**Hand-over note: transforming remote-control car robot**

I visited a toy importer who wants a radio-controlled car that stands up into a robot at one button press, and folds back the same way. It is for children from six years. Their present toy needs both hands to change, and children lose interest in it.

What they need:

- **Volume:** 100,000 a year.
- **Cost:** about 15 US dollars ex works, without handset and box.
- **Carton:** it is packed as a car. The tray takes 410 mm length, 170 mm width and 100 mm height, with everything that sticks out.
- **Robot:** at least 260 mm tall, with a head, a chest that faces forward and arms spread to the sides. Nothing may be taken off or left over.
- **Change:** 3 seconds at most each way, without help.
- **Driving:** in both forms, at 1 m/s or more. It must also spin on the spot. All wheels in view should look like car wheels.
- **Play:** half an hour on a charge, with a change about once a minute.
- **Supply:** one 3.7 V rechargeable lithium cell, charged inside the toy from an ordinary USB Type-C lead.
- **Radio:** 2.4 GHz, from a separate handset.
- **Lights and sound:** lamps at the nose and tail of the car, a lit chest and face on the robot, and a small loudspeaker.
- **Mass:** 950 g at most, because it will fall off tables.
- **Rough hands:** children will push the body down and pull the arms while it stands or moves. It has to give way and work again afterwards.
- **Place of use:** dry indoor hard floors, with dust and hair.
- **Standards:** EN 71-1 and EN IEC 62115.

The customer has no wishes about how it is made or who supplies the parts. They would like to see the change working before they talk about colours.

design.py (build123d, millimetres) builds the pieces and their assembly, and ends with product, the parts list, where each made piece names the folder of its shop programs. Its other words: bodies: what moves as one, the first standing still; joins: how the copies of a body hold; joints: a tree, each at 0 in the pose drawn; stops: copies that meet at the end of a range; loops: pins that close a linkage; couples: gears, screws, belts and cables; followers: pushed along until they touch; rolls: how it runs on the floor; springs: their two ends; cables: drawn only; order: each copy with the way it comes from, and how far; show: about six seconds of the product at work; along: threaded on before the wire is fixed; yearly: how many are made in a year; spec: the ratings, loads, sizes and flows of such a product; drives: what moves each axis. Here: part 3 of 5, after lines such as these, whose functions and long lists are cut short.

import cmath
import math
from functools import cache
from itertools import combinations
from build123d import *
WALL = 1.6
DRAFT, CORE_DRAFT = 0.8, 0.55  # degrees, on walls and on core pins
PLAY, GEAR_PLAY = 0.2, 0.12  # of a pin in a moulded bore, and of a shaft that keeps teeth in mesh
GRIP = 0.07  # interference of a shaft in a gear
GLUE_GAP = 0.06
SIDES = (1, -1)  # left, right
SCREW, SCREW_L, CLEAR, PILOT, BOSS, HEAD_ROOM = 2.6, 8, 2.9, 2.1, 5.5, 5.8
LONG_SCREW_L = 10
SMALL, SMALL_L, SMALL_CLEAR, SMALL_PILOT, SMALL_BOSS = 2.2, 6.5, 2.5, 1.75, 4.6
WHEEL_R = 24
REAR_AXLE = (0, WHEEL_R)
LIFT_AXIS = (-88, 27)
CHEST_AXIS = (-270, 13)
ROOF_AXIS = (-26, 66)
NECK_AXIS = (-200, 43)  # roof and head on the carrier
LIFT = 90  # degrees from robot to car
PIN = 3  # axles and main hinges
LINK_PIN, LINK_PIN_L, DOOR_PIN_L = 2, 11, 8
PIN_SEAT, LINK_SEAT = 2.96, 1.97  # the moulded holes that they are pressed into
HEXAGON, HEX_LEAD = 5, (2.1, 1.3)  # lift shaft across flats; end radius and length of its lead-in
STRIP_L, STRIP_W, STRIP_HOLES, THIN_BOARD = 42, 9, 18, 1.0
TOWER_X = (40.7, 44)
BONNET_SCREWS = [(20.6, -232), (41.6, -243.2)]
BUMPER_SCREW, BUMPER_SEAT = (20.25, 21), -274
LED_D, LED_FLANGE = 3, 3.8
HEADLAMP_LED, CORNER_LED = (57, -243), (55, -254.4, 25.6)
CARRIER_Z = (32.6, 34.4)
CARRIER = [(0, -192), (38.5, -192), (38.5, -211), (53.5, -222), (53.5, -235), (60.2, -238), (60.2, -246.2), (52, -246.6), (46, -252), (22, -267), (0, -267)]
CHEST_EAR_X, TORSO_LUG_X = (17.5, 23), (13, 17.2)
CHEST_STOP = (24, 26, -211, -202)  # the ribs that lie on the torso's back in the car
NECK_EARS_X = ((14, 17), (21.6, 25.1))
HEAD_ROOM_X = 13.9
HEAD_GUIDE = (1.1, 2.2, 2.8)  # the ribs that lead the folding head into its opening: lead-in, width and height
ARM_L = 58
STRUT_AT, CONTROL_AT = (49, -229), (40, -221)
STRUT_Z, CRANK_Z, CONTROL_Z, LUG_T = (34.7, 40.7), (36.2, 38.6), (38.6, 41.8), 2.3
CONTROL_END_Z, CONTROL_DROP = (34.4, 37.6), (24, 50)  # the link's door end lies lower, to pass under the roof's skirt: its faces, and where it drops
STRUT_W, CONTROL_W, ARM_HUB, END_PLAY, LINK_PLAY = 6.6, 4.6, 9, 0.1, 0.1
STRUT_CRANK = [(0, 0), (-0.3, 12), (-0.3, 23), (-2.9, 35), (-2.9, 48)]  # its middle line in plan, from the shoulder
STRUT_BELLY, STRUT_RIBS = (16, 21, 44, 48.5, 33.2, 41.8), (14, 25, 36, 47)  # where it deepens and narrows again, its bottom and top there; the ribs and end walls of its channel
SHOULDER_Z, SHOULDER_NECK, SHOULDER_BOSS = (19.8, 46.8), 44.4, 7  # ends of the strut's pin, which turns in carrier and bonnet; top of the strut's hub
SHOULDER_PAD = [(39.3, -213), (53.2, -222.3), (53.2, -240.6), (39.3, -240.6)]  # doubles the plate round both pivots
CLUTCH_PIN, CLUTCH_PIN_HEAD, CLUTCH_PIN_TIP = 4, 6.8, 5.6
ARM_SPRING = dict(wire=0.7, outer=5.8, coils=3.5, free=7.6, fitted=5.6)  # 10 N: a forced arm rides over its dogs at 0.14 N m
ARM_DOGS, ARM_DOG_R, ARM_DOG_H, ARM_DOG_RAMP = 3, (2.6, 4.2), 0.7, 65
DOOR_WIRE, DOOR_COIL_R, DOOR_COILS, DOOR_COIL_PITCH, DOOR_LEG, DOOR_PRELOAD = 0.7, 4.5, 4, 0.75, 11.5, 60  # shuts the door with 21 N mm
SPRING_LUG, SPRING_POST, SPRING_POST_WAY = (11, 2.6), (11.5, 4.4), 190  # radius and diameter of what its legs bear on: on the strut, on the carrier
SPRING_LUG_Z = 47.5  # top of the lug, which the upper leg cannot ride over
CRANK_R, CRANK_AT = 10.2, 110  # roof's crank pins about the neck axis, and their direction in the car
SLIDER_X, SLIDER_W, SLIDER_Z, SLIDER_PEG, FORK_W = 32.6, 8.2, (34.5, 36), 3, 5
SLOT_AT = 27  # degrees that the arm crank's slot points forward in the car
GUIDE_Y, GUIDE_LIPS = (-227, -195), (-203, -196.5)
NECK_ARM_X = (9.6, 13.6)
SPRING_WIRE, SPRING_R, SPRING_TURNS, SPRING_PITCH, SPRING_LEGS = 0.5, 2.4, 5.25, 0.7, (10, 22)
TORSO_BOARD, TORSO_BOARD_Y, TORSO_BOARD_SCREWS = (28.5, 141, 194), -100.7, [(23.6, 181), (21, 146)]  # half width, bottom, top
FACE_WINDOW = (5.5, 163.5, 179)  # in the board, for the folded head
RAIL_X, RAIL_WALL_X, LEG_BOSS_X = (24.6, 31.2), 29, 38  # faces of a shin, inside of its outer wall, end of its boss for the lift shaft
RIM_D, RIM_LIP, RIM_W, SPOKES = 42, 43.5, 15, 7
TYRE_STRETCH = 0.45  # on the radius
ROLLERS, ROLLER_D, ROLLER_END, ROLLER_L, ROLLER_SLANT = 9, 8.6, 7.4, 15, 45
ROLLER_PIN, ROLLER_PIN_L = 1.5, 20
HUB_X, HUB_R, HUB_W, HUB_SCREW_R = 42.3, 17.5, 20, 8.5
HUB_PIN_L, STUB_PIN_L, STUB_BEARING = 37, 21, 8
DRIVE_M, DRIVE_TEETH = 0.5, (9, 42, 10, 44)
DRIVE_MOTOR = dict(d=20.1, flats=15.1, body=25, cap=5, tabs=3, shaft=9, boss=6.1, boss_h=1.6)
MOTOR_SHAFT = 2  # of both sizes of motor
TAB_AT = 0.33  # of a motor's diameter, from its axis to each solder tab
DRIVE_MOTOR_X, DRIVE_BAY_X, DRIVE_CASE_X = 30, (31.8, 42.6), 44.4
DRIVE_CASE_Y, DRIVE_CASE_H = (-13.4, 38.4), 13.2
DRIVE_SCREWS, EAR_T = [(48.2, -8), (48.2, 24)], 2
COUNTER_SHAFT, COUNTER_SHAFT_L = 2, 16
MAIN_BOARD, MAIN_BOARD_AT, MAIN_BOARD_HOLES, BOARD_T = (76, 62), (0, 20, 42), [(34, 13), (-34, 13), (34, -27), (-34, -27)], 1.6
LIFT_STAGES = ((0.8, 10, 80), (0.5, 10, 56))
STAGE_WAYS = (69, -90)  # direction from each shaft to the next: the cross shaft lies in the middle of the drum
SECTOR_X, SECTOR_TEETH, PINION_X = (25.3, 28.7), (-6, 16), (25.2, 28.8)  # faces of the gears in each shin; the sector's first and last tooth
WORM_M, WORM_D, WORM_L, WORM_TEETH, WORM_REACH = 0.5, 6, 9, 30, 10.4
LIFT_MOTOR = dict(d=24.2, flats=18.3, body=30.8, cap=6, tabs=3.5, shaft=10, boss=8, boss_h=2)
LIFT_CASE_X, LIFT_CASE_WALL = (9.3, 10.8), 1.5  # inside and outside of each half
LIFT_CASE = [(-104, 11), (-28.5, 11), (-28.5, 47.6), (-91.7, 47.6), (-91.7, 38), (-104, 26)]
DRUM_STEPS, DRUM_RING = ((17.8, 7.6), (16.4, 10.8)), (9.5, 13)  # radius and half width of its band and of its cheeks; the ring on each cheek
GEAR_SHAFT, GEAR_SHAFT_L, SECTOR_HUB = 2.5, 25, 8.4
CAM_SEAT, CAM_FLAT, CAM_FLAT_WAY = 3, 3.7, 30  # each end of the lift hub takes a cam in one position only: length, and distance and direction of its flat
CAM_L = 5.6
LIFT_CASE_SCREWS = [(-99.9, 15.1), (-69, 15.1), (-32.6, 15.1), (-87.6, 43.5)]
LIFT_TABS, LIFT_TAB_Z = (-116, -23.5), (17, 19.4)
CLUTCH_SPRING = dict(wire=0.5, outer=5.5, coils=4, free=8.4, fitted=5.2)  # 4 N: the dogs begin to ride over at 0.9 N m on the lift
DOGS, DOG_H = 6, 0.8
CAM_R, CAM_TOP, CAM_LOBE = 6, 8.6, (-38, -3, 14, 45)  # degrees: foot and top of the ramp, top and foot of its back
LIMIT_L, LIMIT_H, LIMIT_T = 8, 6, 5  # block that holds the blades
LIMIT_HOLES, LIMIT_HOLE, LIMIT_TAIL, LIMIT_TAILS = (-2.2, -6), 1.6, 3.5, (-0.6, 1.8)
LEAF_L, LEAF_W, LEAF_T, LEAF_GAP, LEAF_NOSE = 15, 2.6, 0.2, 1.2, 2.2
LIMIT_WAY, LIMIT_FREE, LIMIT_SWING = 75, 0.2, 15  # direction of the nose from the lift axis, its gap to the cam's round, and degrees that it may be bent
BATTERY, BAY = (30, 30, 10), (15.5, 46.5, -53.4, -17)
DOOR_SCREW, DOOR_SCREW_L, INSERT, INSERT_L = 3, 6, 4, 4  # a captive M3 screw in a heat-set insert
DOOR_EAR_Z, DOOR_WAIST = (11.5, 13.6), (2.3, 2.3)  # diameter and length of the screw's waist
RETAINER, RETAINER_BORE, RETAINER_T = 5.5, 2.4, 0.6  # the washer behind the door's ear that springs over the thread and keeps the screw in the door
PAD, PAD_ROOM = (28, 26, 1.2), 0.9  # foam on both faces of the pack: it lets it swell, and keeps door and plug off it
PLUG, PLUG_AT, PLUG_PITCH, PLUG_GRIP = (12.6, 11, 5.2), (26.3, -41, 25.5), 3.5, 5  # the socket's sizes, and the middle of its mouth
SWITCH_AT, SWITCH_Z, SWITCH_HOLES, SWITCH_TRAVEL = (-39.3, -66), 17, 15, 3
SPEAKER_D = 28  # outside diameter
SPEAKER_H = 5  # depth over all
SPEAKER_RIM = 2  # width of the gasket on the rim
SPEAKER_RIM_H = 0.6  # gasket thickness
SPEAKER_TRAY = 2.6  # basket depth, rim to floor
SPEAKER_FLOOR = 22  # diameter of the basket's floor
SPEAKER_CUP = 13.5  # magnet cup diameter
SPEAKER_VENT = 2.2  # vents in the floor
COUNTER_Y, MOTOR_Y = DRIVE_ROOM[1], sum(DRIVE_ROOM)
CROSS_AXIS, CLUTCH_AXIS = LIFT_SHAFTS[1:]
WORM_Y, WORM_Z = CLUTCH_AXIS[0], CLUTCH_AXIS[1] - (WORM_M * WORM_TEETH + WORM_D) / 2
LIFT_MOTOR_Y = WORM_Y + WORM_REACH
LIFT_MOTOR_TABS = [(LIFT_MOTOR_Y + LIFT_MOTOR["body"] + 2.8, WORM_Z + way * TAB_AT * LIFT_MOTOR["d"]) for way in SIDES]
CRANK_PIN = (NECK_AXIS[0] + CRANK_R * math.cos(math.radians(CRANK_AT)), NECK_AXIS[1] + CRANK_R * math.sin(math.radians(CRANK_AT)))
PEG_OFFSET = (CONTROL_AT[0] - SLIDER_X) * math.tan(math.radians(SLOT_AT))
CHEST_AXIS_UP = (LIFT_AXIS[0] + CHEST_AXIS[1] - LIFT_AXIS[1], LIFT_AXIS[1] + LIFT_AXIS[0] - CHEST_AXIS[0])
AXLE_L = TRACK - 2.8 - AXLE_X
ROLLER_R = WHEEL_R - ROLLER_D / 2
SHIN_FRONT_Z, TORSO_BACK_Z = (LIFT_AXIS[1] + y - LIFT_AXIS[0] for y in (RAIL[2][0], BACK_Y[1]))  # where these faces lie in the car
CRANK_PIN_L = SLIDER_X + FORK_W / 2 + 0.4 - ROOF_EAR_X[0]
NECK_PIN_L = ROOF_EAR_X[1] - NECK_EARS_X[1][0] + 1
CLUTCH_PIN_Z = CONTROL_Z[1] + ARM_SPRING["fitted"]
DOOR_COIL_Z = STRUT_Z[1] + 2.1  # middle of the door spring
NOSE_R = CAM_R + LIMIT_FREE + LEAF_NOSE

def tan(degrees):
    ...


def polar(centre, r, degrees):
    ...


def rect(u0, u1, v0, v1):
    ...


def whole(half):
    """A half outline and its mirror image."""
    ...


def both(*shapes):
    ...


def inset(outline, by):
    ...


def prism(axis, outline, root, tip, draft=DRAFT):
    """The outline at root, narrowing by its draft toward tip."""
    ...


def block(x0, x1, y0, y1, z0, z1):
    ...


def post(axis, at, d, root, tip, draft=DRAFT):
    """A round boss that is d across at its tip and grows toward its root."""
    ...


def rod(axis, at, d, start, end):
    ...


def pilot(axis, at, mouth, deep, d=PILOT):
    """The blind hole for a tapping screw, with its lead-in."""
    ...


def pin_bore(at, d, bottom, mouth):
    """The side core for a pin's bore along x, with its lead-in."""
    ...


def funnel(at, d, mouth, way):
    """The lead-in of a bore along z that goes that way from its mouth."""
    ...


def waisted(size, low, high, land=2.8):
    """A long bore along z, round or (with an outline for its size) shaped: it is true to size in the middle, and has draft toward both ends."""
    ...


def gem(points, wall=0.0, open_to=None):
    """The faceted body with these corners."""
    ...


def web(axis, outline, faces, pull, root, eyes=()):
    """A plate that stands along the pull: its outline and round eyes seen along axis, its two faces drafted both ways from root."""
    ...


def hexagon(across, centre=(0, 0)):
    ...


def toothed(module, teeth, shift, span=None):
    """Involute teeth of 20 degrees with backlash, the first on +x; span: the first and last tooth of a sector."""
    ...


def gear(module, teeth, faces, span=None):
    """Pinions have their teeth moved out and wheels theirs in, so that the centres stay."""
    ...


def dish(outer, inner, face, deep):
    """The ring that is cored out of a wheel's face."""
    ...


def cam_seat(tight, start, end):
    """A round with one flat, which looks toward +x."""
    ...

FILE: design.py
def make_sector_left():
    """Keyed to the shins by the hexagon shaft. Its front is cut back behind the shin's wall and the lamp leads."""
    module, _, teeth = LIFT_STAGES[0]
    inner, outer = SECTOR_X
    start = LIFT_CASE_X[1] + 0.5 + CAM_L
    pocket = [(7.5, -1.5), (13.5, 3), (13.5, 23.5), *[polar((0, 0), 27.4, a) for a in (45, 30, 15, 0, -21)]]
    with BuildPart() as sector:
        add(gear(module, teeth, SECTOR_X, SECTOR_TEETH))
        add(prism("z", [(-1, 4.1), (11, 6.5), (11, 26), (5, 28)], inner - 1, outer + 1, 0), mode=Mode.SUBTRACT)
        add([post("z", (0, 0), SECTOR_HUB + 1, inner, start), rod("z", (0, 0), SECTOR_HUB + 1 + 2 * (inner - start) * tan(DRAFT), inner, outer)])
        add([prism("z", pocket, face - 0.1 * way, face + 0.8 * way, 3) for face, way in zip(SECTOR_X, SIDES)], mode=Mode.SUBTRACT)
        add(waisted(hexagon(HEXAGON + 0.04), start, outer, 5.6), mode=Mode.SUBTRACT)
    return sector.part


def make_sector_right():
    return mirror(make_sector_left(), Plane.XY)


def make_lift_pinion():
    wide = PINION_X[1] - PINION_X[0]
    with BuildPart() as pinion:
        add(gear(*LIFT_STAGES[0][:2], (0, wide)))
        add([rod("z", (0, 0), PIN - GRIP, -1, wide + 1), funnel((0, 0), PIN - GRIP - 0.3, 0, 1), funnel((0, 0), PIN - GRIP - 0.3, wide, -1)], mode=Mode.SUBTRACT)
    return pinion.part


def make_first_gear():
    """The wheel in the drum, pressed on the cross shaft."""
    end = LIFT_CASE_X[0] - 0.2
    with BuildPart() as wheel:
        add([gear(*LIFT_STAGES[1][::2], (5, 8.5)), post("z", (0, 0), 2 * PIN, 6, -end), rod("z", (0, 0), 2 * PIN + 0.4, 6, end)])
        add([waisted(PIN - GRIP, -end, end, 10), dish(23, 7, 8.5, -1.6)], mode=Mode.SUBTRACT)
    return wheel.part


def dogs(face, way, turn):
    """The ramped teeth of the overload clutch."""
    corners = [(r, t * (r * 0.24 + flare), face + way * up) for r in (3.4, 5.4) for t in SIDES for flare, up in ((DOG_H / 2 + 0.1, -0.1), (-DOG_H / 2, DOG_H - 0.05))]
    return [gem(corners).rotate(Axis.Z, turn + 360 * k / DOGS) for k in range(DOGS)]


def make_clutch_pinion():
    with BuildPart() as pinion:
        add([gear(*LIFT_STAGES[1][:2], (4.4, LIFT_CASE_X[0] - 0.2)), rod("z", (0, 0), 11.6, 2 + DOG_H, 4.4), *dogs(2 + DOG_H, -1, 180 / DOGS)])
        add(rod("z", (0, 0), GEAR_SHAFT - GRIP, -20, 20), mode=Mode.SUBTRACT)
    return pinion.part


def make_worm_wheel():
    # straight teeth, so that it draws from its mould; the worm's lead is under 5 degrees
    with BuildPart() as wheel:
        add([Solid.extrude(toothed(WORM_M, WORM_TEETH, 0).moved(Location((0, 0, -1.8))), (0, 0, 3.8)), *dogs(2, 1, 0)])
        add(rod("z", (0, 0), GEAR_SHAFT + PLAY, -20, 20), mode=Mode.SUBTRACT)
    return wheel.part


def make_clutch_collar():
    with BuildPart() as collar:
        Cylinder(3.4, LIFT_CASE_X[0] - 2 - CLUTCH_SPRING["fitted"], align=(Align.CENTER, Align.CENTER, Align.MAX))
        Cylinder(CLUTCH_SPRING["outer"] / 2 - CLUTCH_SPRING["wire"] - 0.15, 1.2, align=(Align.CENTER, Align.CENTER, Align.MIN))  # centres the spring
        add(waisted(GEAR_SHAFT - GRIP, -2.1, 1.2), mode=Mode.SUBTRACT)
    return collar.part


def coil_spring(wire, outer, fitted, **_):
    # the room that the coil takes as fitted
    with BuildPart() as spring:
        Cylinder(outer / 2, fitted, align=(Align.CENTER, Align.CENTER, Align.MIN))
        Cylinder(outer / 2 - wire, 20, mode=Mode.SUBTRACT)
    return spring.part


def make_clutch_spring():
    return coil_spring(**CLUTCH_SPRING)


def worm_bore():
    return rod("z", (0, 0), MOTOR_SHAFT - GRIP, -60, 0.5)


def make_worm():
    lead, root, tip = math.pi * WORM_M, WORM_D / 2 - 1.25 * WORM_M, WORM_D / 2 + WORM_M
    gap = lambda r: lead / 4 + 0.055 + (r - WORM_D / 2) * tan(20)
    section = Face(Wire.make_polygon([(r, 0, way * gap(r)) for r, way in ((root, -1), (tip + 0.1, -1), (tip + 0.1, 1), (root, 1))]))
    groove = Solid.sweep(section, Edge.make_helix(lead, lead, WORM_D / 2), is_frenet=True)
    with BuildPart() as worm:
        Cylinder(tip, WORM_L)
        for k in range(-4, 4):
            add(groove.moved(Location((0, 0, k * lead))), mode=Mode.SUBTRACT)
        add(rod("z", (0, 0), 2 * root - 0.1, 2.4 - WORM_REACH, 1 - WORM_L / 2))
        add(worm_bore(), mode=Mode.SUBTRACT)
    return worm.part


def make_cam():
    """A spacer between gear case and sector, whose lobe closes a limit switch 15 degrees before the stop, and then holds it. Turned over, it serves the other switch."""
    foot, top, end, heel = CAM_LOBE
    with BuildPart() as cam:
        with BuildSketch():
            Circle(CAM_R)
            with BuildLine():
                ThreePointArc(*[polar((0, 0), CAM_TOP, a) for a in (top, (top + end) / 2, end)])
                Polyline(*[polar((0, 0), r, a) for r, a in ((CAM_TOP, end), (CAM_R - 0.1, heel), (0, 0), (CAM_R - 0.1, foot), (CAM_TOP, top))])
            make_face()
        extrude(amount=CAM_SEAT + 1.4)
        add(post("z", (0, 0), SECTOR_HUB + 0.6, CAM_SEAT, CAM_L))
        add([cam_seat(0.05, -1, CAM_SEAT).rotate(Axis.Z, CAM_FLAT_WAY - LIMIT_WAY), post("z", (0, 0), HEXAGON + 1.1, CAM_L + 1, CAM_SEAT - 1, CORE_DRAFT)], mode=Mode.SUBTRACT)
    return cam.part


# ---------------------------------------------------------------- gear cases
def lift_case_body(depth):
    """A low box for motor and worm, and the stepped drum that stands on it."""
    root, tip = -bool(depth), LIFT_CASE_X[1] - depth
    drum = [post("x", CROSS_AXIS, 2 * (r - depth), root, half - depth) for r, half in DRUM_STEPS]
    return prism("x", inset(LIFT_CASE, depth), root, tip).fuse(post("x", CLUTCH_AXIS, 2 * (10.5 - depth), root, tip), *drum)


def limit_spot(x=0.0, y=0.0):
    """(y, z) of a point of a limit switch: x along the blades from their root, y away from the cam."""
    at = complex(NOSE_R + y, x - LEAF_L) * cmath.rect(1, math.radians(LIMIT_WAY))
    return LIFT_AXIS[0] + at.real, LIFT_AXIS[1] + at.imag


def lift_case(side):
    """One half, drawn toward +x: the left has the pilots, the right the cups that the screws go through."""
    inside, outside = LIFT_CASE_X
    motor, screwed, back = LIFT_MOTOR, side > 0, LIFT_CASE[1][0]
    with BuildPart() as case:
        add(lift_case_body(0))
        add([post("x", at, d + 3.2, outside - 1, tip) for at, d, tip in ((CROSS_AXIS, PIN, outside + 0.9), (CLUTCH_AXIS, GEAR_SHAFT, GEAR_SHAFT_L / 2 + 1.2))])
        add(post("x", CROSS_AXIS, 2 * DRUM_RING[1], outside - 0.5, outside + 0.9, 30) - post("x", CROSS_AXIS, 2 * DRUM_RING[0], outside + 1, outside - 0.6, 30))
        add([prism("x", rect(LIFT_TABS[0] - 4, -103, *LIFT_TAB_Z), 0, 5.4), prism("x", rect(back - 1, LIFT_TABS[1] + 4, *LIFT_TAB_Z), 0, 4.5)])
        add(prism("x", [(LIFT_TABS[0] + 3, LIFT_TAB_Z[1] - 0.5), (-103, LIFT_TAB_Z[1] - 0.5), (-103, 26), (LIFT_TABS[0] + 3, LIFT_TAB_Z[1] + 2)], 0, 2))  # gusset on the front tab
        add([rod("x", limit_spot(x, LEAF_GAP / 2), LIMIT_HOLE + 0.04, outside - 1, outside + LIMIT_T - 1) for x in LIMIT_HOLES])  # pegs for the limit switch
        add(lift_case_body(LIFT_CASE_WALL), mode=Mode.SUBTRACT)
        # the motor's front wall, cradles and rear stop
        walls = [prism("x", rect(y - LIFT_CASE_WALL, y, WORM_Z - 13.2, LIFT_CASE[2][1] - 0.8), inside + 0.5, 0) for y in (LIFT_MOTOR_Y - 0.1, LIFT_MOTOR_Y + 8, LIFT_MOTOR_Y + 22)]
        walls.append(prism("x", rect(LIFT_MOTOR_Y + motor["body"] + 0.1, LIFT_MOTOR_Y + motor["body"] + 1.5, WORM_Z - 9, WORM_Z + 9), inside + 0.5, 4.8))
        can = rod("y", (0, WORM_Z), motor["d"] + 0.1, LIFT_MOTOR_Y + 1, LIFT_MOTOR_Y + 25) & block(-5, motor["flats"] / 2 + 0.05, -70, -20, 0, 60)
        add([wall - can - rod("y", (0, WORM_Z), motor["boss"] + 0.1, -70, -20) for wall in walls])
        add([post("x", at, BOSS if screwed else HEAD_ROOM + 2, inside + 0.5, 0) for at in LIFT_CASE_SCREWS])
        bores = [rod("x", LIFT_AXIS, SECTOR_HUB + PLAY, 5, 20), rod("x", CROSS_AXIS, PIN + GEAR_PLAY, 5, 20), rod("x", CLUTCH_AXIS, GEAR_SHAFT + GEAR_PLAY, 5, GEAR_SHAFT_L / 2 + 0.2)]
        bores += [rod("z", (0, y), CLEAR, 10, 25) for y in LIFT_TABS]
        for at in LIFT_CASE_SCREWS:
            bores += [pilot("x", at, 0, 8)] if screwed else [rod("x", at, CLEAR, -1, 5), post("x", at, HEAD_ROOM - 0.5, 15, 2)]
        notches = [prism("x", rect(back - 2.5, back + 1, z - 1, z + 1), -1, 2) for _, z in LIFT_MOTOR_TABS]  # the motor's leads are laid in these
        add(bores + ([] if screwed else notches), mode=Mode.SUBTRACT)
    return case.part


def make_lift_case_left():
    return lift_case(1)


def make_lift_case_right():
    return mirror(lift_case(-1), Plane.YZ)


def board_screws():
    return [(MAIN_BOARD_AT[0] + x, MAIN_BOARD_AT[1] + y) for x, y in MAIN_BOARD_HOLES]


def drive_case(way):
    """The upper (1) or lower (-1) half; the shafts lie in the split."""
    z, motor = WHEEL_R, DRIVE_MOTOR
    outline, floor = rect(-DRIVE_CASE_X, DRIVE_CASE_X, *DRIVE_CASE_Y), z + way * (DRIVE_CASE_H - 1.5)
    rib = lambda x0, x1, y0, y1, tip=z: prism("z", rect(x0, x1, y0, y1), floor + way * 0.5, tip, 0.55)
    front, back = DRIVE_CASE_Y[0] + 0.8, DRIVE_CASE_Y[1] - 0.8
    with BuildPart() as case:
        add(prism("z", outline, z, z + way * DRIVE_CASE_H))
        add(both(*[prism("z", [(DRIVE_CASE_X - 1, y - 4.5), (x + 2.4, y - 3.6), (x + 3.6, y - 2), (x + 3.6, y + 2), (x + 2.4, y + 3.6), (DRIVE_CASE_X - 1, y + 4.5)], z, z + way * EAR_T, 0) for x, y in DRIVE_SCREWS]))
        if way > 0:
            add([post("z", at, SMALL_BOSS, floor + 1, MAIN_BOARD_AT[2]) for at in board_screws()])
        add(prism("z", inset(outline, WALL), z - way, floor), mode=Mode.SUBTRACT)
        can = rod("x", (MOTOR_Y, z), motor["d"] + 0.1, DRIVE_MOTOR_X - 19.9, DRIVE_MOTOR_X - 1) & block(0, 40, 0, 50, z - motor["flats"] / 2 - 0.05, z + motor["flats"] / 2 + 0.05)
        ribs = [rib(DRIVE_MOTOR_X, DRIVE_BAY_X[0] - 0.1, front, back), rib(11, 12.8, front, back) - can, rib(22, 23.6, MOTOR_Y - 12, back) - can]
        stop = DRIVE_MOTOR_X - motor["body"]
        add(both(*ribs, rib(stop - 1.5, stop, MOTOR_Y - 7, MOTOR_Y + 7, z + way * 4), post("z", (17.5, -6.5), SMALL_BOSS, floor + way * 0.5, z)))
        add(both(rod("z", (17.5, -6.5), 2, z - 1, z + 2.5)) if way < 0 else [], mode=Mode.ADD)  # dowels
        bores = [rod("x", REAR_AXLE, PIN + GEAR_PLAY, 5, 50), rod("x", (COUNTER_Y, z), COUNTER_SHAFT + GEAR_PLAY, 26, 50), rod("x", (MOTOR_Y, z), motor["boss"] + 0.1, 26, 35), *[rod("z", at, CLEAR, 15, 30) for at in DRIVE_SCREWS]]
        if way > 0:
            bores += [rod("z", (17.5, -6.5), 2.1, z - 1, z + 8)]
            add([*[pilot("z", at, MAIN_BOARD_AT[2], -5.5, SMALL_PILOT) for at in board_screws()], block(-2.6, 2.6, MOTOR_Y - 9, MOTOR_Y + 9, floor - 1, floor + 5)], mode=Mode.SUBTRACT)  # the last for the motors' leads
        add(both(*bores), mode=Mode.SUBTRACT)
    return case.part


def make_drive_case_top():
    return drive_case(1)


def make_drive_case_bottom():
    return drive_case(-1)


# ---------------------------------------------------------------- wheels, along z with the outer face up
def spokes(hub, rim, top, deep):
    """Seven spokes, each two bars that close toward the rim."""
    bar = lambda side: gem([(r, side * (off + way * wide), z) for r, off, high in ((hub, 1.9, top - 0.9 * (deep > 2)), (rim, 0.55, top)) for way in SIDES for wide, z in ((0.5, high), (0.85, high - deep))])
    return [bar(side).rotate(Axis.Z, 360 * k / SPOKES) for k in range(SPOKES) for side in SIDES]


def rim_notches(top):
    return [block(18.9, 20.3, -1.5, 1.5, top - 0.5, top + 1).rotate(Axis.Z, 180 * (k + 0.5) / SPOKES) for k in range(2 * SPOKES)]


def make_rim():
    r = RIM_D / 2
    with BuildPart() as rim:
        with BuildSketch(Plane.XZ):
            Polygon((RIM_LIP / 2, -1.4), (RIM_LIP / 2, -0.4), (RIM_LIP / 2 - 0.4, 0), (18.2, 0), (17.2, -1.2), (17.4, -3), (r - 1.9, -3.2), (r - 1.65, -RIM_W), (r - 0.7, -RIM_W), (r - 0.26, 0.6 - RIM_W), (r, -1.4), align=None)
            Polygon((0, -0.8), (2.6, -0.8), (4.2, -2), (4.2, -4), (3.3, -4.4), (3.1, -RIM_W - 1), (1.8, -RIM_W - 1), (PIN / 2 + 0.02, -RIM_W - 0.6), (PIN_SEAT / 2, -RIM_W + 4.4), (PIN_SEAT / 2, -2.8), (0, -2.8), align=None)
        revolve(axis=Axis.Z)
        add(spokes(3, 18, -0.5, 2.5))
        add(rim_notches(0), mode=Mode.SUBTRACT)
    return rim.part


def make_tyre():
    with BuildPart() as tyre:
        with BuildSketch(Plane.XZ):
            with BuildLine():
                Polyline((WHEEL_R - 1.2, -1.4), (RIM_D / 2 - TYRE_STRETCH, -1.4), (RIM_D / 2 - TYRE_STRETCH - 0.28, -RIM_W), (WHEEL_R - 1.2, -RIM_W))
                ThreePointArc((WHEEL_R - 1.2, -RIM_W), (WHEEL_R - 0.5, 0.4 - RIM_W), (WHEEL_R - 0.15, 1.3 - RIM_W))
                ThreePointArc((WHEEL_R - 0.15, 1.3 - RIM_W), (WHEEL_R, -0.7 - RIM_W / 2), (WHEEL_R - 0.15, -2.7))
                ThreePointArc((WHEEL_R - 0.15, -2.7), (WHEEL_R - 0.5, -1.8), (WHEEL_R - 1.2, -1.4))
            make_face()
        revolve(axis=Axis.Z)
    return tyre.part


def hub_screws(turn):
    return [polar((0, 0), HUB_SCREW_R, turn + 120 * k) for k in range(3)]


def make_hub_left():
    """Half of a roller wheel; the other half is the same piece turned over about x."""
    top, under = HUB_W / 2, HUB_W / 2 - WALL
    reach = (ROLLER_L / 2 + 0.3) * math.sqrt(2)  # the seats' faces lie just clear of the rollers' ends
    end, half = ROLLER_PIN_L / 2 * math.sqrt(0.5), (ROLLER_PIN / 2 + 0.08) * math.sqrt(0.5)
    lug = gem([(ROLLER_R + out * wide - (t - 2.2) / 7.4, t, w) for out in SIDES for t, w, wide in ((reach - under - 0.2, under + 0.2, 2.5), (9.6, under + 0.2, 2.5), (reach - 4.6, 4.6, 2.3), (9.3, 4.6, 2.3))])
    seat = prism("x", [(3.5, 3.5 + 2 * half), (end - half + 0.08, end + half + 0.08), (end + half + 0.12, end - half + 0.04), (end + half + 0.2, 3), (3.5, 3)], ROLLER_R - 0.83, ROLLER_R + 0.83, 0)
    lobe = [(15, 0.4), (20.6, 0.8), (ROLLER_R + 2.7, 2.2), (ROLLER_R + 2.7, 5), (ROLLER_R + 1.55, 9.8), (ROLLER_R - 3.7, 9.8), (14, 8.6)]
    with BuildPart() as hub:
        add([rod("z", (0, 0), 2 * HUB_R, under, top), *[prism("z", lobe, under, top, 0).rotate(Axis.Z, 360 * k / ROLLERS) for k in range(ROLLERS)]])
        add([rod("z", (0, 0), 6.4, top - 1, top + 0.8), post("z", (0, 0), 6, under + 0.5, 0)])
        add(post("z", (0, 0), 28.6, under + 0.5, 0) - post("z", (0, 0), 25.8, -1, under))
        add([(lug - seat).rotate(Axis.Z, 360 * k / ROLLERS) for k in range(ROLLERS)])
        add([post("z", at, d, under + 0.5, 0) for turn, d in ((30, SMALL_BOSS), (-30, 7)) for at in hub_screws(turn)])
        add([waisted(PIN + 0.14, 0, top + 0.8), *[Pos(*at) * waisted(SMALL_PILOT - 0.05, 0, top) for at in hub_screws(30)], *[cut for at in hub_screws(-30) for cut in (rod("z", at, SMALL_CLEAR, -1, 5), post("z", at, 4.6, top + 1, WALL))]], mode=Mode.SUBTRACT)
    return hub.part


def make_hub_right():
    return mirror(make_hub_left(), Plane.XZ)


def make_hub_face():
    with BuildPart() as face:
        with BuildSketch(Plane.XZ):
            Polygon((0, 2.2), (4, 2.2), (6, 1), (18.6, 1), (18.8, 0), (20.8, 0), (20.8, 2.9), (20.3, 3.5), (18.2, 3.5), (17.2, 2.3), (6.2, 2.3), (3, 4), (0, 4), align=None)
        revolve(axis=Axis.Z)
        add([*spokes(3.6, 18, 3.4, 1.6), *[rod("z", at, SMALL_PILOT - 0.05, -3, 1.5) for at in hub_screws(30)]])
        add(rim_notches(3.5), mode=Mode.SUBTRACT)
    return face.part


def make_roller():
    """Hard, so that it runs freely on its pin when the toy spins."""
    with BuildPart() as roller:
        with BuildSketch(Plane.XZ):
            with BuildLine():
                Polyline((ROLLER_END / 2, ROLLER_L / 2), (0, ROLLER_L / 2), (0, -ROLLER_L / 2), (ROLLER_END / 2, -ROLLER_L / 2))
                ThreePointArc((ROLLER_END / 2, -ROLLER_L / 2), (ROLLER_D / 2, 0), (ROLLER_END / 2, ROLLER_L / 2))
            make_face()
        revolve(axis=Axis.Z)
        add(waisted(ROLLER_PIN + PLAY, -ROLLER_L / 2, ROLLER_L / 2), mode=Mode.SUBTRACT)
    return roller.part


# ---------------------------------------------------------------- carrier and arm linkage
def carrier_bores():
    (inner, step), (_, outer) = NECK_EARS_X
    neck = pin_bore(NECK_AXIS, PIN + GEAR_PLAY, step + 1, outer - 0.2).fuse(rod("x", NECK_AXIS, PIN_SEAT, inner - 1, step + 2))
    sideways = both(neck, pin_bore(CHEST_AXIS, PIN_SEAT, CHEST_EAR_X[0] - 1, CHEST_EAR_X[1] - 0.3))
    return [*sideways, *both(rod("y", BUMPER_SCREW, PILOT, BUMPER_SEAT + SCREW_L - 1, -400))]


def spring_post():
    return polar(STRUT_AT, SPRING_POST[0], SPRING_POST_WAY)


def make_carrier():
    low, top = CARRIER_Z
    (y, z), (cy, cz) = NECK_AXIS, CHEST_AXIS
    lip_z, (lip_front, lip_back) = SLIDER_Z[1] + 0.2, GUIDE_LIPS
    with BuildPart() as carrier:
        add(prism("z", whole(CARRIER), low, top, 0))
        neck_ears = [web("x", [(y - 8, low + 1), (y - 3.6, z + 1), (y + 3.6, z + 1), (y + 7, low + 1)], faces, "z", top, [(NECK_AXIS, 7.6)]) for faces in NECK_EARS_X]
        chest_ear = web("x", [(-262, low + 1), (-267, low + 1), (BUMPER_SEAT - 0.06, 27), (BUMPER_SEAT + 0.1, cz), (cy + 3.6, cz - 1)], CHEST_EAR_X, "z", low, [(CHEST_AXIS, 7.6)])
        guides = [prism("z", rect(SLIDER_X + side * (SLIDER_W / 2 + 0.15), SLIDER_X + side * (SLIDER_W / 2 + 1.45), *GUIDE_Y), low + 1, SLIDER_Z[1]) for side in SIDES]
        lips = [prism("z", rect(SLIDER_X + side * (SLIDER_W / 2 + u), SLIDER_X + side * (SLIDER_W / 2 + w), lip_front, lip_back), v, lip_z + 1.1) for side in SIDES for u, v, w in ((-1.3, lip_z, 1), (0.15, low + 1, 1.45))]
        xs, ys = STRUT_AT
        posts = [rod("z", STRUT_AT, SHOULDER_BOSS + 0.4, top - 0.5, STRUT_Z[0] - END_PLAY), post("z", STRUT_AT, SHOULDER_BOSS - 0.4, low, SHOULDER_Z[0]), prism("z", SHOULDER_PAD, low + 0.5, 2 * low - top, 3),
                 web("x", [(ys - 2.5, low + 0.5), (ys - 2.7, SHOULDER_Z[0] + 1), (ys - 4, SHOULDER_Z[0] + 1), (ys - 17, low - 1), (ys - 17.2, low + 0.5)], (xs - 0.9, xs + 0.9), "z", low),
                 post("z", CONTROL_AT, 5.9, top - 0.5, CRANK_Z[0]), post("z", CONTROL_AT, 6.4, low + 0.5, TORSO_BACK_Z + 0.3),
                 post("z", spring_post(), SPRING_POST[1], top - 0.5, DOOR_COIL_Z + 2.4), prism("z", rect(*CHEST_STOP), low + 0.5, TORSO_BACK_Z + 0.03)]
        lead_in, wide, high = HEAD_GUIDE
        slope = prism("y", [(HEAD_ROOM_X - lead_in, top - high), (HEAD_ROOM_X + 2 * lead_in, top + 2 * high), (HEAD_ROOM_X - lead_in, top + 2 * high)], -260, y, 0)
        ribs = [prism("z", rect(HEAD_ROOM_X - 0.5, HEAD_ROOM_X + wide, -258, y - 6), low + 1, top + high) - slope, prism("z", [(28, -258), (45, -247.7), (45.8, -249), (28.8, -259.3)], low + 1, top + 1.2, 0)]
        stop = prism("z", rect(NECK_ARM_X[0] - 1, NECK_EARS_X[0][0] + 0.5, y + 3.4, y + 7.6), low + 1, z - 4.55)
        add(both(*neck_ears, chest_ear, *guides, *lips, *posts, *ribs, stop))
        windows = [block(SLIDER_X + side * (SLIDER_W / 2 - 1.4), SLIDER_X + side * (SLIDER_W / 2 + 0.2), lip_front - 0.2, lip_back + 0.2, low - 1, lip_z) for side in SIDES]
        holes = [*[rod("z", at, CLEAR, 30, 40) for at in BONNET_SCREWS], rod("z", HEADLAMP_LED, LED_D + GLUE_GAP, 30, 40)]
        pilots = [post("z", STRUT_AT, PIN + GEAR_PLAY, top + 1, SHOULDER_Z[0] - 0.1, CORE_DRAFT), rod("z", CONTROL_AT, PIN_SEAT, 29, 37), funnel(CONTROL_AT, PIN_SEAT - 0.3, CRANK_Z[0], -1),
                  post("z", spring_post(), 1.5, low - 2, DOOR_COIL_Z - 4, CORE_DRAFT)]
        opening = prism("z", whole([(SPRING_R + 2, y + SPRING_R + SPRING_WIRE / 2), (HEAD_ROOM_X - 5, y + SPRING_R + SPRING_WIRE / 2), (HEAD_ROOM_X, y), (HEAD_ROOM_X, -252), (9, -258)]), top + 0.1, low - 1)
        add([*both(*windows, *holes, *pilots), opening, *carrier_bores()], mode=Mode.SUBTRACT)
        leg = -SPRING_PITCH * SPRING_TURNS / 2
        add([block(leg + side * SPRING_WIRE, leg + side * (SPRING_WIRE + 1.2), y + 0.6, y + 4, low, top) for side in SIDES])  # a fork for the head spring's leg
        cradle = prism("z", rect(leg + 1.4, 3.2, y - SPRING_R - 2, y + SPRING_R + 2), low, z - 0.6)
        add(cradle - rod("x", NECK_AXIS, 2 * SPRING_R + SPRING_WIRE + 0.2, -5, 5))  # and a cradle for its coil
    return carrier.part


def make_slider():
    """Drawn where it lies in the car, about x = 0. The rear prong opens the door against its spring, and is cut back to clear the raised roof."""
    low, plate = SLIDER_Z
    peg, fork = (0, CONTROL_AT[1] - PEG_OFFSET), CRANK_PIN[0]
    gap, top, bottom = (PIN + PLAY) / 2, NECK_AXIS[1] + CRANK_R + 0.3, NECK_AXIS[1] + 0.5
    with BuildPart() as slider:
        add(prism("z", rect(-SLIDER_W / 2, SLIDER_W / 2, peg[1] - 2.4, fork + 5.2), low, plate, 0))
        side = [(peg[1] + 7, low + 1), (fork - 6.8, bottom), (fork - 4.6, top - 3), (fork - gap - 1.2, top), (fork + gap + 0.9, top), (fork + 4.8, bottom), (fork + 5, low + 1)]
        add([web("x", side, (-FORK_W / 2, FORK_W / 2), "z", low + 1), rod("z", peg, SLIDER_PEG, low + 1, CRANK_Z[1] - 0.2)])
        add(prism("x", [(fork - gap, bottom), (fork + gap, bottom), (fork + gap + 0.11, top + 1), (fork - gap - 0.11, top + 1)], -5, 5, 0), mode=Mode.SUBTRACT)
    return slider.part


def make_strut_left():
    """A cranked channel, open at the top and ribbed across."""
    (low, top), (start, deep, shallow, end, bottom, crown) = STRUT_Z, STRUT_BELLY
    edges = lambda wide: [[(x + way * wide / 2, y) for x, y in STRUT_CRANK] for way in SIDES]
    (outer, inner), (near, far) = edges(STRUT_W), edges(STRUT_W - 3)
    plan = [*outer, (2.2, ARM_L), (-2.2, ARM_L), *inner[::-1]]
    side = [(-1, low), (start, low), (deep, bottom), (shallow, bottom), (end, low), (ARM_L, low), (ARM_L, top), (end, top), (shallow, crown), (deep, crown), (start, top), (-1, top)]
    with BuildPart() as strut:
        add([prism("z", plan, low, tip) for tip in (bottom - 1, crown + 1)])
        add(prism("x", side, -10, 10, 0), mode=Mode.INTERSECT)
        channel = prism("z", near + far[::-1], crown + 0.1, low + 1.2, 1)
        add([channel & prism("z", rect(-10, 10, a + 0.7, b - 0.7), crown + 0.1, low, 1) for a, b in zip(STRUT_RIBS, STRUT_RIBS[1:])], mode=Mode.SUBTRACT)
        add([post("z", (0, 0), SHOULDER_BOSS + 0.4, low, SHOULDER_NECK), post("z", (0, ARM_L), 6, low, top), post("z", (0, SPRING_LUG[0]), SPRING_LUG[1], top - 1.5, SPRING_LUG_Z, CORE_DRAFT)])
        add([waisted(PIN_SEAT, low, SHOULDER_NECK, 7), rod("z", (0, ARM_L), LINK_PIN + LINK_PLAY, 30, 45), funnel((0, ARM_L), LINK_PIN + LINK_PLAY, top, -1)], mode=Mode.SUBTRACT)
    return strut.part


def make_strut_right():
    return mirror(make_strut_left(), Plane.YZ)


def arm_dogs(grown):
    """The ramped teeth between arm crank and control link, the first on +y."""
    inner, outer = ARM_DOG_R
    corners = [(t * (0.45 + (ARM_DOG_H - up) / tan(ARM_DOG_RAMP) + grown / 10), r + way * (grown - up / 20), CRANK_Z[1] + up)
               for r, way in ((inner, -1), (outer, 1)) for t in SIDES for up in (-0.1, ARM_DOG_H + grown / 4)]
    return [gem(corners).rotate(Axis.Z, 360 * k / ARM_DOGS) for k in range(ARM_DOGS)]


def make_arm_crank():
    """Its slot lies along +y. It turns the control link by three dogs, which ride over when a child forces the arm and drop in again when the car folds."""
    near = CONTROL_AT[0] - SLIDER_X
    far = math.hypot(near, STROKE - PEG_OFFSET) + 0.3
    with BuildPart() as crank:
        with BuildSketch(Plane.XY.offset(CRANK_Z[0])):
            Circle(ARM_HUB / 2)
            SlotCenterPoint((0, far / 2), (0, far), SLIDER_PEG + 4.4)
            SlotCenterPoint((0, (near + far - 0.3) / 2), (0, far), SLIDER_PEG + PLAY, mode=Mode.SUBTRACT)
            Circle((CLUTCH_PIN + GEAR_PLAY) / 2, mode=Mode.SUBTRACT)
        extrude(amount=CRANK_Z[1] - CRANK_Z[0])
        add(arm_dogs(0))
    return crank.part


def make_control_link():
    (low, top), (end_low, end_top), (near, far) = CONTROL_Z, CONTROL_END_Z, CONTROL_DROP
    side = [(0, low), (near, low), (far, end_low), (ARM_L, end_low), (ARM_L, end_top), (far + 4, end_top), (near + 4, top), (0, top)]
    with BuildPart() as link:
        add(web("x", side, (-CONTROL_W / 2, CONTROL_W / 2), "z", end_low))
        add([post("z", (0, 0), ARM_HUB, low, top), post("z", (0, ARM_L), CONTROL_W + 0.6, end_low, end_top)])
        add([rod("z", (0, 0), CLUTCH_PIN + GEAR_PLAY, 30, 45), rod("z", (0, ARM_L), LINK_PIN + LINK_PLAY, 30, 45), funnel((0, ARM_L), LINK_PIN + LINK_PLAY, end_top, -1), *arm_dogs(0.8)], mode=Mode.SUBTRACT)
    return link.part


def make_arm_spring():
    return coil_spring(**ARM_SPRING)


def torsion_path(r, pitch, turns, legs):
    """From the tip of one leg, round z, to the tip of the other."""
    coil = Edge.make_helix(pitch, pitch * turns, r, (0, 0, -pitch * turns / 2))
    first, last = (Vector((coil % end).X, (coil % end).Y).normalized() * long for end, long in enumerate(legs))
    return Wire([Edge.make_line(coil @ 0 - first, coil @ 0), coil, Edge.make_line(coil @ 1, coil @ 1 + last)])


def torsion_spring(path, wire):
    with BuildPart() as spring:
        with BuildSketch(Plane(path @ 0, z_dir=path % 0)):
            Circle(wire / 2)
        sweep(path=path)
    return spring.part

def leg_lean(r, d):
    """Degrees between a leg of the door spring and the way to the round post that it lies on."""
    return math.degrees(math.asin((DOOR_COIL_R + (DOOR_WIRE + d) / 2 + 0.05) / r))


def door_spring_turns():
    """As it stands in the robot."""
    return DOOR_COILS + (SPRING_POST_WAY + leg_lean(*SPRING_POST) + SWING + leg_lean(*SPRING_LUG) - 270) / 360


def door_spring_path():
    """From the leg on the strut to the leg on the carrier. Turned over, it serves the other side."""
    return torsion_path(DOOR_COIL_R, DOOR_COIL_PITCH, door_spring_turns(), (DOOR_LEG, DOOR_LEG))


def make_door_spring():
    return torsion_spring(door_spring_path(), DOOR_WIRE)


def head_spring_path():
    """From the leg on the carrier to the leg under the head."""
    return torsion_path(SPRING_R, SPRING_PITCH, SPRING_TURNS, SPRING_LEGS)


def make_head_spring():
    return torsion_spring(head_spring_path(), SPRING_WIRE)


# ---------------------------------------------------------------- steel pins, along z from 0
def plain_profile(d, long):
    """(r, z), with a lead-in at both ends."""
    lead = d / 10
    return [(0, 0), (d / 2 - lead, 0), (d / 2, lead), (d / 2, long - lead), (d / 2 - lead, long), (0, long)]


def wire_pin(d, long):
    with BuildPart() as pin:
        with BuildSketch(Plane.XZ):
            Polygon(*plain_profile(d, long), align=None)
        revolve(axis=Axis.Z)
    return pin.part


def headed_profile(d, long):
    """(r, z): the head stands on z = 0, the shank points to -z."""
    return [(0, -long), (0.4 * d, -long), (d / 2, 0.15 * d - long), (d / 2, 0), (0.85 * d, 0), (0.85 * d, 0.25 * d), (0.75 * d, d / 3), (0, d / 3)]


def headed_pin(d, long):
    with BuildPart() as pin:
        with BuildSketch(Plane.XZ):
            Polygon(*headed_profile(d, long), align=None)
        revolve(axis=Axis.Z)
    return pin.part


def make_axle():
    return wire_pin(PIN, AXLE_L)


def make_roof_pin():
    return wire_pin(PIN, 2 * TOWER_X[1])


def make_neck_pin():
    return wire_pin(PIN, NECK_PIN_L)


def make_head_pin():
    return wire_pin(PIN, 2 * NECK_EARS_X[0][1])


def make_shoulder_pin():
    return wire_pin(PIN, SHOULDER_Z[1] - SHOULDER_Z[0])


def clutch_pin_profile():
    """(r, z): the shoulder stands on the carrier at z = 0, and so sets the spring's length."""
    high, r = CLUTCH_PIN_Z - CRANK_Z[0], CLUTCH_PIN_HEAD / 2
    return [(0, -CLUTCH_PIN_TIP), (0.4 * PIN, -CLUTCH_PIN_TIP), (PIN / 2, 0.15 * PIN - CLUTCH_PIN_TIP), (PIN / 2, 0), (CLUTCH_PIN / 2, 0), (CLUTCH_PIN / 2, high), (r, high), (r, high + 0.7), (r - 0.4, high + 1), (0, high + 1)]


def make_clutch_pin():
    with BuildPart() as pin:
        with BuildSketch(Plane.XZ):
            Polygon(*clutch_pin_profile(), align=None)
        revolve(axis=Axis.Z)
    return pin.part


def make_chest_pin():
    return wire_pin(PIN, 2 * CHEST_EAR_X[1])


def make_counter_shaft():
    return wire_pin(COUNTER_SHAFT, COUNTER_SHAFT_L)


def make_cross_shaft():
    return wire_pin(PIN, 2 * PINION_X[1])


def make_clutch_shaft():
    return wire_pin(GEAR_SHAFT, GEAR_SHAFT_L)


def make_crank_pin():
    return wire_pin(PIN, CRANK_PIN_L)


def make_roller_pin():
    return wire_pin(ROLLER_PIN, ROLLER_PIN_L)


def make_hub_pin():
    return headed_pin(PIN, HUB_PIN_L)


def make_stub_pin():
    return headed_pin(PIN, STUB_PIN_L)


def make_link_pin():
    return headed_pin(LINK_PIN, LINK_PIN_L)


def make_door_pin():
    return headed_pin(LINK_PIN, DOOR_PIN_L)


def make_lift_shaft():
    with BuildPart() as shaft:
        with BuildSketch():
            RegularPolygon(HEXAGON / 2, 6, major_radius=False)
        extrude(amount=LEG_BOSS_X, both=True)
        r, long = HEX_LEAD
        with BuildSketch(Plane.XZ):
            Polygon(*[(u, way * (LEG_BOSS_X - v)) for way in SIDES for u, v in ((0, 0), (r, 0), (r + 2 * long * tan(30), 2 * long))[::way]], align=None)
        revolve(axis=Axis.Z, mode=Mode.INTERSECT)
    return shaft.part


# ---------------------------------------------------------------- bare boards
def bare_board(wide, long, thick, holes):
    with BuildPart() as board:
        with BuildSketch():
            RectangleRounded(wide, long, 1)
            with Locations(*holes):
                Circle(SMALL_CLEAR / 2, mode=Mode.SUBTRACT)
        extrude(amount=thick)
    return board.part


def torso_board_holes():
    _, low, high = TORSO_BOARD
    return [(side * x, z - (low + high) / 2) for x, z in TORSO_BOARD_SCREWS for side in SIDES]


def make_main_board():
    return bare_board(*MAIN_BOARD, BOARD_T, MAIN_BOARD_HOLES)


def make_torso_board():
    wide, low, high = TORSO_BOARD
    across, bottom, top = FACE_WINDOW
    with BuildPart() as board:
        add(bare_board(2 * wide, high - low, THIN_BOARD, torso_board_holes()))
        with BuildSketch(), Locations((0, (bottom + top - low - high) / 2)):
            RectangleRounded(2 * across, top - bottom, 1)
        extrude(amount=THIN_BOARD, mode=Mode.SUBTRACT)
    return board.part


def make_lamp_strip():
    return bare_board(STRIP_L, STRIP_W, THIN_BOARD, [(side * STRIP_HOLES, 0) for side in SIDES])


# ---------------------------------------------------------------- bought parts
def cross_recess(d, high):
    return [prism("z", rect(-a, a, -b, b), high + 0.1, 0.4 * high, 8) for a, b in ((0.45 * d, 0.14 * d), (0.14 * d, 0.45 * d))]


def tapping_screw(d, long):
    """Pan head with a cross recess."""
    r, high = 0.95 * d, 0.83 * d
    with BuildPart() as screw:
        with BuildSketch(Plane.XZ):
            Polygon((0, -long), (0.1 * d, -long), (d / 2, 0.8 * d - long), (d / 2, 0), (r, 0), (r, 0.55 * high), (0.64 * d, high), (0, high), align=None)
        revolve(axis=Axis.Z)
        add(cross_recess(d, high), mode=Mode.SUBTRACT)
    return screw.part


def make_screw():
    return tapping_screw(SCREW, SCREW_L)


def make_long_screw():
    return tapping_screw(SCREW, LONG_SCREW_L)


def make_small_screw():
    return tapping_screw(SMALL, SMALL_L)


def make_door_screw():
    d, long, (waist, neck) = DOOR_SCREW, DOOR_SCREW_L, DOOR_WAIST
    with BuildPart() as screw:
        with BuildSketch(Plane.XZ):
            Polygon((0, -long), (d / 2 - 0.35, -long), (d / 2, 0.35 - long), (d / 2, -neck), (waist / 2, -neck), (waist / 2, 0), (2.8, 0), (2.8, 1.1), (2.4, 1.9), (1.6, 2.4), (0, 2.4), align=None)
        revolve(axis=Axis.Z)
        add(cross_recess(d, 2.4), mode=Mode.SUBTRACT)
    return screw.part


def make_screw_retainer():
    with BuildPart() as washer:
        Cylinder(RETAINER / 2, RETAINER_T, align=(Align.CENTER, Align.CENTER, Align.MAX))
        Hole(RETAINER_BORE / 2)
    return washer.part


def motor_can(d, flats, body, cap, tabs, boss, boss_h, **_):
    """The front lies on z = 0, the flats face y."""
    with BuildPart() as motor:
        for less, top, long in ((0, 0, body - cap), (1, cap - body, cap)):
            with BuildSketch(Plane.XY.offset(top)):
                Circle((d - less) / 2)
                Rectangle(d + 1, flats - less, mode=Mode.INTERSECT)
            extrude(amount=-long)
        fillet(motor.faces().sort_by(Axis.Z)[-1].edges(), 0.9)
        add([rod("z", (0, 0), boss, 0, boss_h), rod("z", (0, 0), boss, -body, -body - tabs / 2), *[block(side * d * TAB_AT - 0.2, side * d * TAB_AT + 0.2, -d / 20, d / 20, -body - tabs, -body) for side in SIDES]])
        add(rod("z", (0, 0), MOTOR_SHAFT + 0.04, -boss_h - 1, boss_h + 1), mode=Mode.SUBTRACT)
    return motor.part


def motor_shaft(shaft, boss_h, **_):
    with BuildPart() as rotor:
        add(rod("z", (0, 0), MOTOR_SHAFT, -boss_h - 0.9, shaft))
        chamfer(rotor.edges().group_by(Axis.Z)[-1], 0.2)
    return rotor.part


def make_drive_motor():
    return motor_can(**DRIVE_MOTOR)


def make_drive_motor_shaft():
    return motor_shaft(**DRIVE_MOTOR)


def make_lift_motor():
    return motor_can(**LIFT_MOTOR)


def make_lift_motor_shaft():
    return motor_shaft(**LIFT_MOTOR)


def make_limit_case():
    """The blades leave it at x = 0, toward +x."""
    with BuildPart() as case:
        with Locations((-LIMIT_L / 2, LEAF_GAP / 2, LIMIT_T / 2)):
            Box(LIMIT_L, LIMIT_H, LIMIT_T)
        chamfer(case.edges().filter_by(Axis.Z), 0.4)
        add([*[rod("z", (x, LEAF_GAP / 2), LIMIT_HOLE, -1, 6) for x in LIMIT_HOLES], rod("z", (0, 0), 1.3, (LIMIT_T - LEAF_W) / 2 - 0.1, (LIMIT_T + LEAF_W) / 2 + 0.1)], mode=Mode.SUBTRACT)
    return case.part


def make_limit_lever():
    # the two contact blades and the nose bend as one about their root
    low, top = (LIMIT_T - LEAF_W) / 2, (LIMIT_T + LEAF_W) / 2
    with BuildPart() as lever:
        add([rod("z", (0, 0), 1.2, low, top), block(0, LEAF_L, -LEAF_T / 2, LEAF_T / 2, low, top), block(0.6, LEAF_L - 2, LEAF_GAP - LEAF_T, LEAF_GAP, low, top), block(0.6, 1.4, 0, LEAF_GAP, low, top)])
        add([rod("y", (LEAF_L - 3, LIMIT_T / 2), 1.4, LEAF_GAP - 0.4, LEAF_GAP), rod("z", (LEAF_L, 0), 2 * LEAF_NOSE, low, top) & block(0, 20, -5, 0.4, low, top)])
    return lever.part


def make_limit_terminals():
    with BuildPart() as tabs:
        add([block(-LIMIT_L - LIMIT_TAIL, -LIMIT_L, y - LEAF_T, y + LEAF_T, LIMIT_T / 2 - 0.8, LIMIT_T / 2 + 0.8) for y in LIMIT_TAILS])
    return tabs.part


def make_power_switch():
    with BuildPart() as switch:
        add([block(-9.8, 9.8, -2.9, 2.9, 0, 0.5), block(-5.2, 5.2, -2.9, 2.9, 0.5, 5.5), *[block(x - 0.25, x + 0.25, -0.8, 0.8, 5.5, 8.5) for x in (-3, 0, 3)]])
        slot = 1.5 + SWITCH_TRAVEL / 2
        add([*[rod("z", (side * SWITCH_HOLES / 2, 0), SMALL_CLEAR, -1, 1) for side in SIDES], block(-slot, slot, -1.55, 1.55, -1, 1), block(-slot - 1, slot + 1, -2.3, 2.3, 0.5, 2.6)], mode=Mode.SUBTRACT)
    return switch.part


def make_power_knob():
    with BuildPart() as knob:
        add([block(-1.5, 1.5, -1.5, 1.5, -10, 0.6), block(-2.5, 2.5, -2.25, 2.25, 0.55, 2.55)])
    return knob.part


def make_battery():
    wide, long, thick = BATTERY
    with BuildPart() as pack:
        Box(wide, long, thick, align=(Align.CENTER, Align.CENTER, Align.MIN))
        fillet(pack.edges().filter_by(Axis.Y), 0.3 * thick)
    return pack.part


def make_battery_pad():
    with BuildPart() as pad:
        Box(*PAD, align=(Align.CENTER, Align.CENTER, Align.MIN))
    return pad.part


def make_battery_socket():
    """Its mouth lies on y = 0 and looks toward +y."""
    wide, long, high = PLUG
    with BuildPart() as housing:
        add(block(-wide / 2, wide / 2, -long, 0, -high / 2, high / 2))
        add([block(0.7 - wide / 2, wide / 2 - 0.7, -6, 1, 0.7 - high / 2, high / 2 - 0.7), block(-0.6, 0.6, -6, 1, 0, high)], mode=Mode.SUBTRACT)  # mouth and keyway
    return housing.part


def make_battery_plug():
    wide, _, high = PLUG
    with BuildPart() as housing:
        add([block(-wide / 2, wide / 2, 0, PLUG_GRIP, -high / 2, high / 2), block(0.75 - wide / 2, wide / 2 - 0.75, -5.8, 0, 0.75 - high / 2, high / 2 - 0.75), block(-0.5, 0.5, -5, 0, 0, high / 2)])
    return housing.part


def make_insert():
    with BuildPart() as insert:
        Cylinder(INSERT / 2, INSERT_L, align=(Align.CENTER, Align.CENTER, Align.MAX))
        Hole(DOOR_SCREW / 2)
    return insert.part


def make_speaker_basket():
    a, b, g = SPEAKER_D / 2 - SPEAKER_RIM - 0.8, SPEAKER_FLOOR / 2, -SPEAKER_RIM_H
    with BuildPart() as basket:
        with BuildSketch(Plane.XZ):  # 0.5 mm sheet, pressed to a tray with a flat rim
            with BuildLine():
                Polyline((0, -SPEAKER_TRAY), (b, -SPEAKER_TRAY), (a, g), (SPEAKER_D / 2, g), (SPEAKER_D / 2, g - 0.5), (a + 0.5, g - 0.5), (b + 0.4, -SPEAKER_TRAY - 0.5), (0, -SPEAKER_TRAY - 0.5), close=True)
            make_face()
        revolve(axis=Axis.Z)
        with PolarLocations((SPEAKER_CUP + SPEAKER_FLOOR) / 4, 6):
            Cylinder(SPEAKER_VENT / 2, 100, mode=Mode.SUBTRACT)
        with Locations((0, 0, -SPEAKER_H)):
            Cylinder(SPEAKER_CUP / 2, SPEAKER_H - SPEAKER_TRAY, align=(Align.CENTER, Align.CENTER, Align.MIN))  # the magnet in its cup
        fillet(basket.edges().group_by(Axis.Z)[0], 0.5)
    return basket.part


def make_speaker_cone():
    a, g, c = SPEAKER_D / 2 - SPEAKER_RIM, -SPEAKER_RIM_H, SPEAKER_CUP * 0.36
    roll, low = 0.07 * SPEAKER_D, -SPEAKER_TRAY + 0.6
    with BuildPart() as cone:
        with BuildSketch(Plane.XZ):  # rim, roll, cone and dome: one curve drawn twice, 0.25 mm apart
            with BuildLine():
                for up in (0, 0.25):
                    Line((a - 0.02, g + up), (a - 0.8, g + up))
                    ThreePointArc((a - 0.8, g + up), (a - 0.8 - roll / 2, g + up + 0.1 * roll), (a - 0.8 - roll, g + up))
                    Line((a - 0.8 - roll, g + up), (c, low + up))
                    ThreePointArc((c, low + up), (c / 2, low + up + 0.19 * c), (0, low + up + 0.25 * c))
                Line((a - 0.02, g), (a - 0.02, g + 0.25))
                Line((0, low + 0.25 * c), (0, low + 0.25 * c + 0.25))
            make_face()
        revolve(axis=Axis.Z)
    return cone.part


def make_speaker_gasket():
    with BuildPart() as gasket:
        Cylinder(SPEAKER_D / 2, SPEAKER_RIM_H, align=(Align.CENTER, Align.CENTER, Align.MAX))
        Cylinder(SPEAKER_D / 2 - SPEAKER_RIM, SPEAKER_RIM_H, align=(Align.CENTER, Align.CENTER, Align.MAX), mode=Mode.SUBTRACT)
    return gasket.part


def make_speaker_terminals():
    wide = (SPEAKER_FLOOR - SPEAKER_CUP) / 2 - 0.6
    with BuildPart() as terminals:
        with Locations((0, -(SPEAKER_FLOOR + SPEAKER_CUP) / 4, -SPEAKER_TRAY - 0.5)):
            Box(SPEAKER_CUP * 0.38, wide, 0.6, align=(Align.CENTER, Align.CENTER, Align.MAX))
        with Locations((-SPEAKER_CUP * 0.1, -(SPEAKER_FLOOR + SPEAKER_CUP) / 4, -SPEAKER_TRAY - 1.1), (SPEAKER_CUP * 0.1, -(SPEAKER_FLOOR + SPEAKER_CUP) / 4, -SPEAKER_TRAY - 1.1)):
            Cylinder(min(wide, SPEAKER_CUP * 0.2) * 0.4, 0.2, align=(Align.CENTER, Align.CENTER, Align.MAX))  # solder
    return terminals.part


def make_cable_tie():
    """Drawn tight round the leads, and trimmed."""
    with BuildPart() as tie:
        add([rod("z", (0, 0), 5, 0, 2.5), block(1.7, 5.4, -2.2, 2.2, 0, 4.4)])
        add(rod("z", (0, 0), 3, 0, 2.5), mode=Mode.SUBTRACT)
    return tie.part


def make_led():
    with BuildPart() as led:
        add([rod("z", (0, 0), LED_FLANGE, 0, 1), rod("z", (0, 0), LED_D, 1, 5.16)])
        fillet(led.edges().group_by(Axis.Z)[-1], 1.4)
        add([block(side * 1.25 - 0.25, side * 1.25 + 0.25, -0.25, 0.25, -4, 0) for side in SIDES])
    return led.part


# ---------------------------------------------------------------- the linkage in the robot's pose
def turned(axis, degrees):
    """About a line along x through (y, z)."""
    return Pos(0, *axis) * Rot(degrees, 0, 0) * Pos(0, -axis[0], -axis[1])


def four_bar(fold):
    """The angles of roof and chest from where they lie in the car, and the chest's axis, with the torso folded so far from upright."""
    lift, chest, roof, neck = (complex(*p) for p in (LIFT_AXIS, CHEST_AXIS, ROOF_AXIS, NECK_AXIS))
    top = lift + (chest - lift) * cmath.rect(1, math.radians(fold - LIFT))
    a, b, c = abs(neck - chest), abs(neck - roof), abs(top - roof)
    at = roof + (top - roof) * cmath.rect(b / c, -math.acos((b * b + c * c - a * a) / (2 * b * c)))
    return math.degrees(cmath.phase((at - roof) / (neck - roof))), math.degrees(cmath.phase((at - top) / (neck - chest))), (top.real, top.imag)


ROOF_TURN, CHEST_TILT, _ = four_bar(0)
STROKE = polar(NECK_AXIS, CRANK_R, CRANK_AT + ROOF_TURN - CHEST_TILT)[0] - CRANK_PIN[0]
SWING = SLOT_AT + math.degrees(math.atan((STROKE - PEG_OFFSET) / (CONTROL_AT[0] - SLIDER_X)))
ROOF = turned(ROOF_AXIS, ROOF_TURN)
CHEST = Pos(0, *CHEST_AXIS_UP) * Rot(CHEST_TILT, 0, 0) * Pos(0, -CHEST_AXIS[0], -CHEST_AXIS[1])
SLID = CHEST * Pos(0, STROKE, 0)
DOORS = [CHEST * Pos(side * ARM_L * math.sin(math.radians(SWING)), ARM_L * (math.cos(math.radians(SWING)) - 1), 0) for side in SIDES]
X, Y, Z = Vector(1, 0, 0), Vector(0, 1, 0), Vector(0, 0, 1)


def facing(point, way):
    """A piece's z along way."""
    return Location(Plane(Vector(point), z_dir=way))


def on_axis(at, x=0.0, turn=0.0, side=1):
    """A piece's z along a shaft through (y, z), toward that side; turn is seen from the left."""
    return Location(Plane((side * x, *at), x_dir=(0, *polar((0, 0), 1, turn)), z_dir=(side, 0, 0)))


def meshed(turn, teeth, other, way):
    """The turn of a gear whose teeth lie in the gaps of one that is turned so far; way leads from that one to it."""
    return way + 180 + 180 / other + (way - turn) * teeth / other


LIFT_TURNS = [0]
for (_, pinion, wheel), way in zip(LIFT_STAGES, STAGE_WAYS):
    LIFT_TURNS.append(meshed(LIFT_TURNS[-1], wheel, pinion, way))
COUNTER_TURN = meshed(0, DRIVE_TEETH[3], DRIVE_TEETH[2], 0)
PINION_TURN = meshed(COUNTER_TURN, DRIVE_TEETH[1], DRIVE_TEETH[0], 0)
WORM_TURN = (LIFT_TURNS[2] + 90) * WORM_TEETH  # its groove takes the wheel's tooth
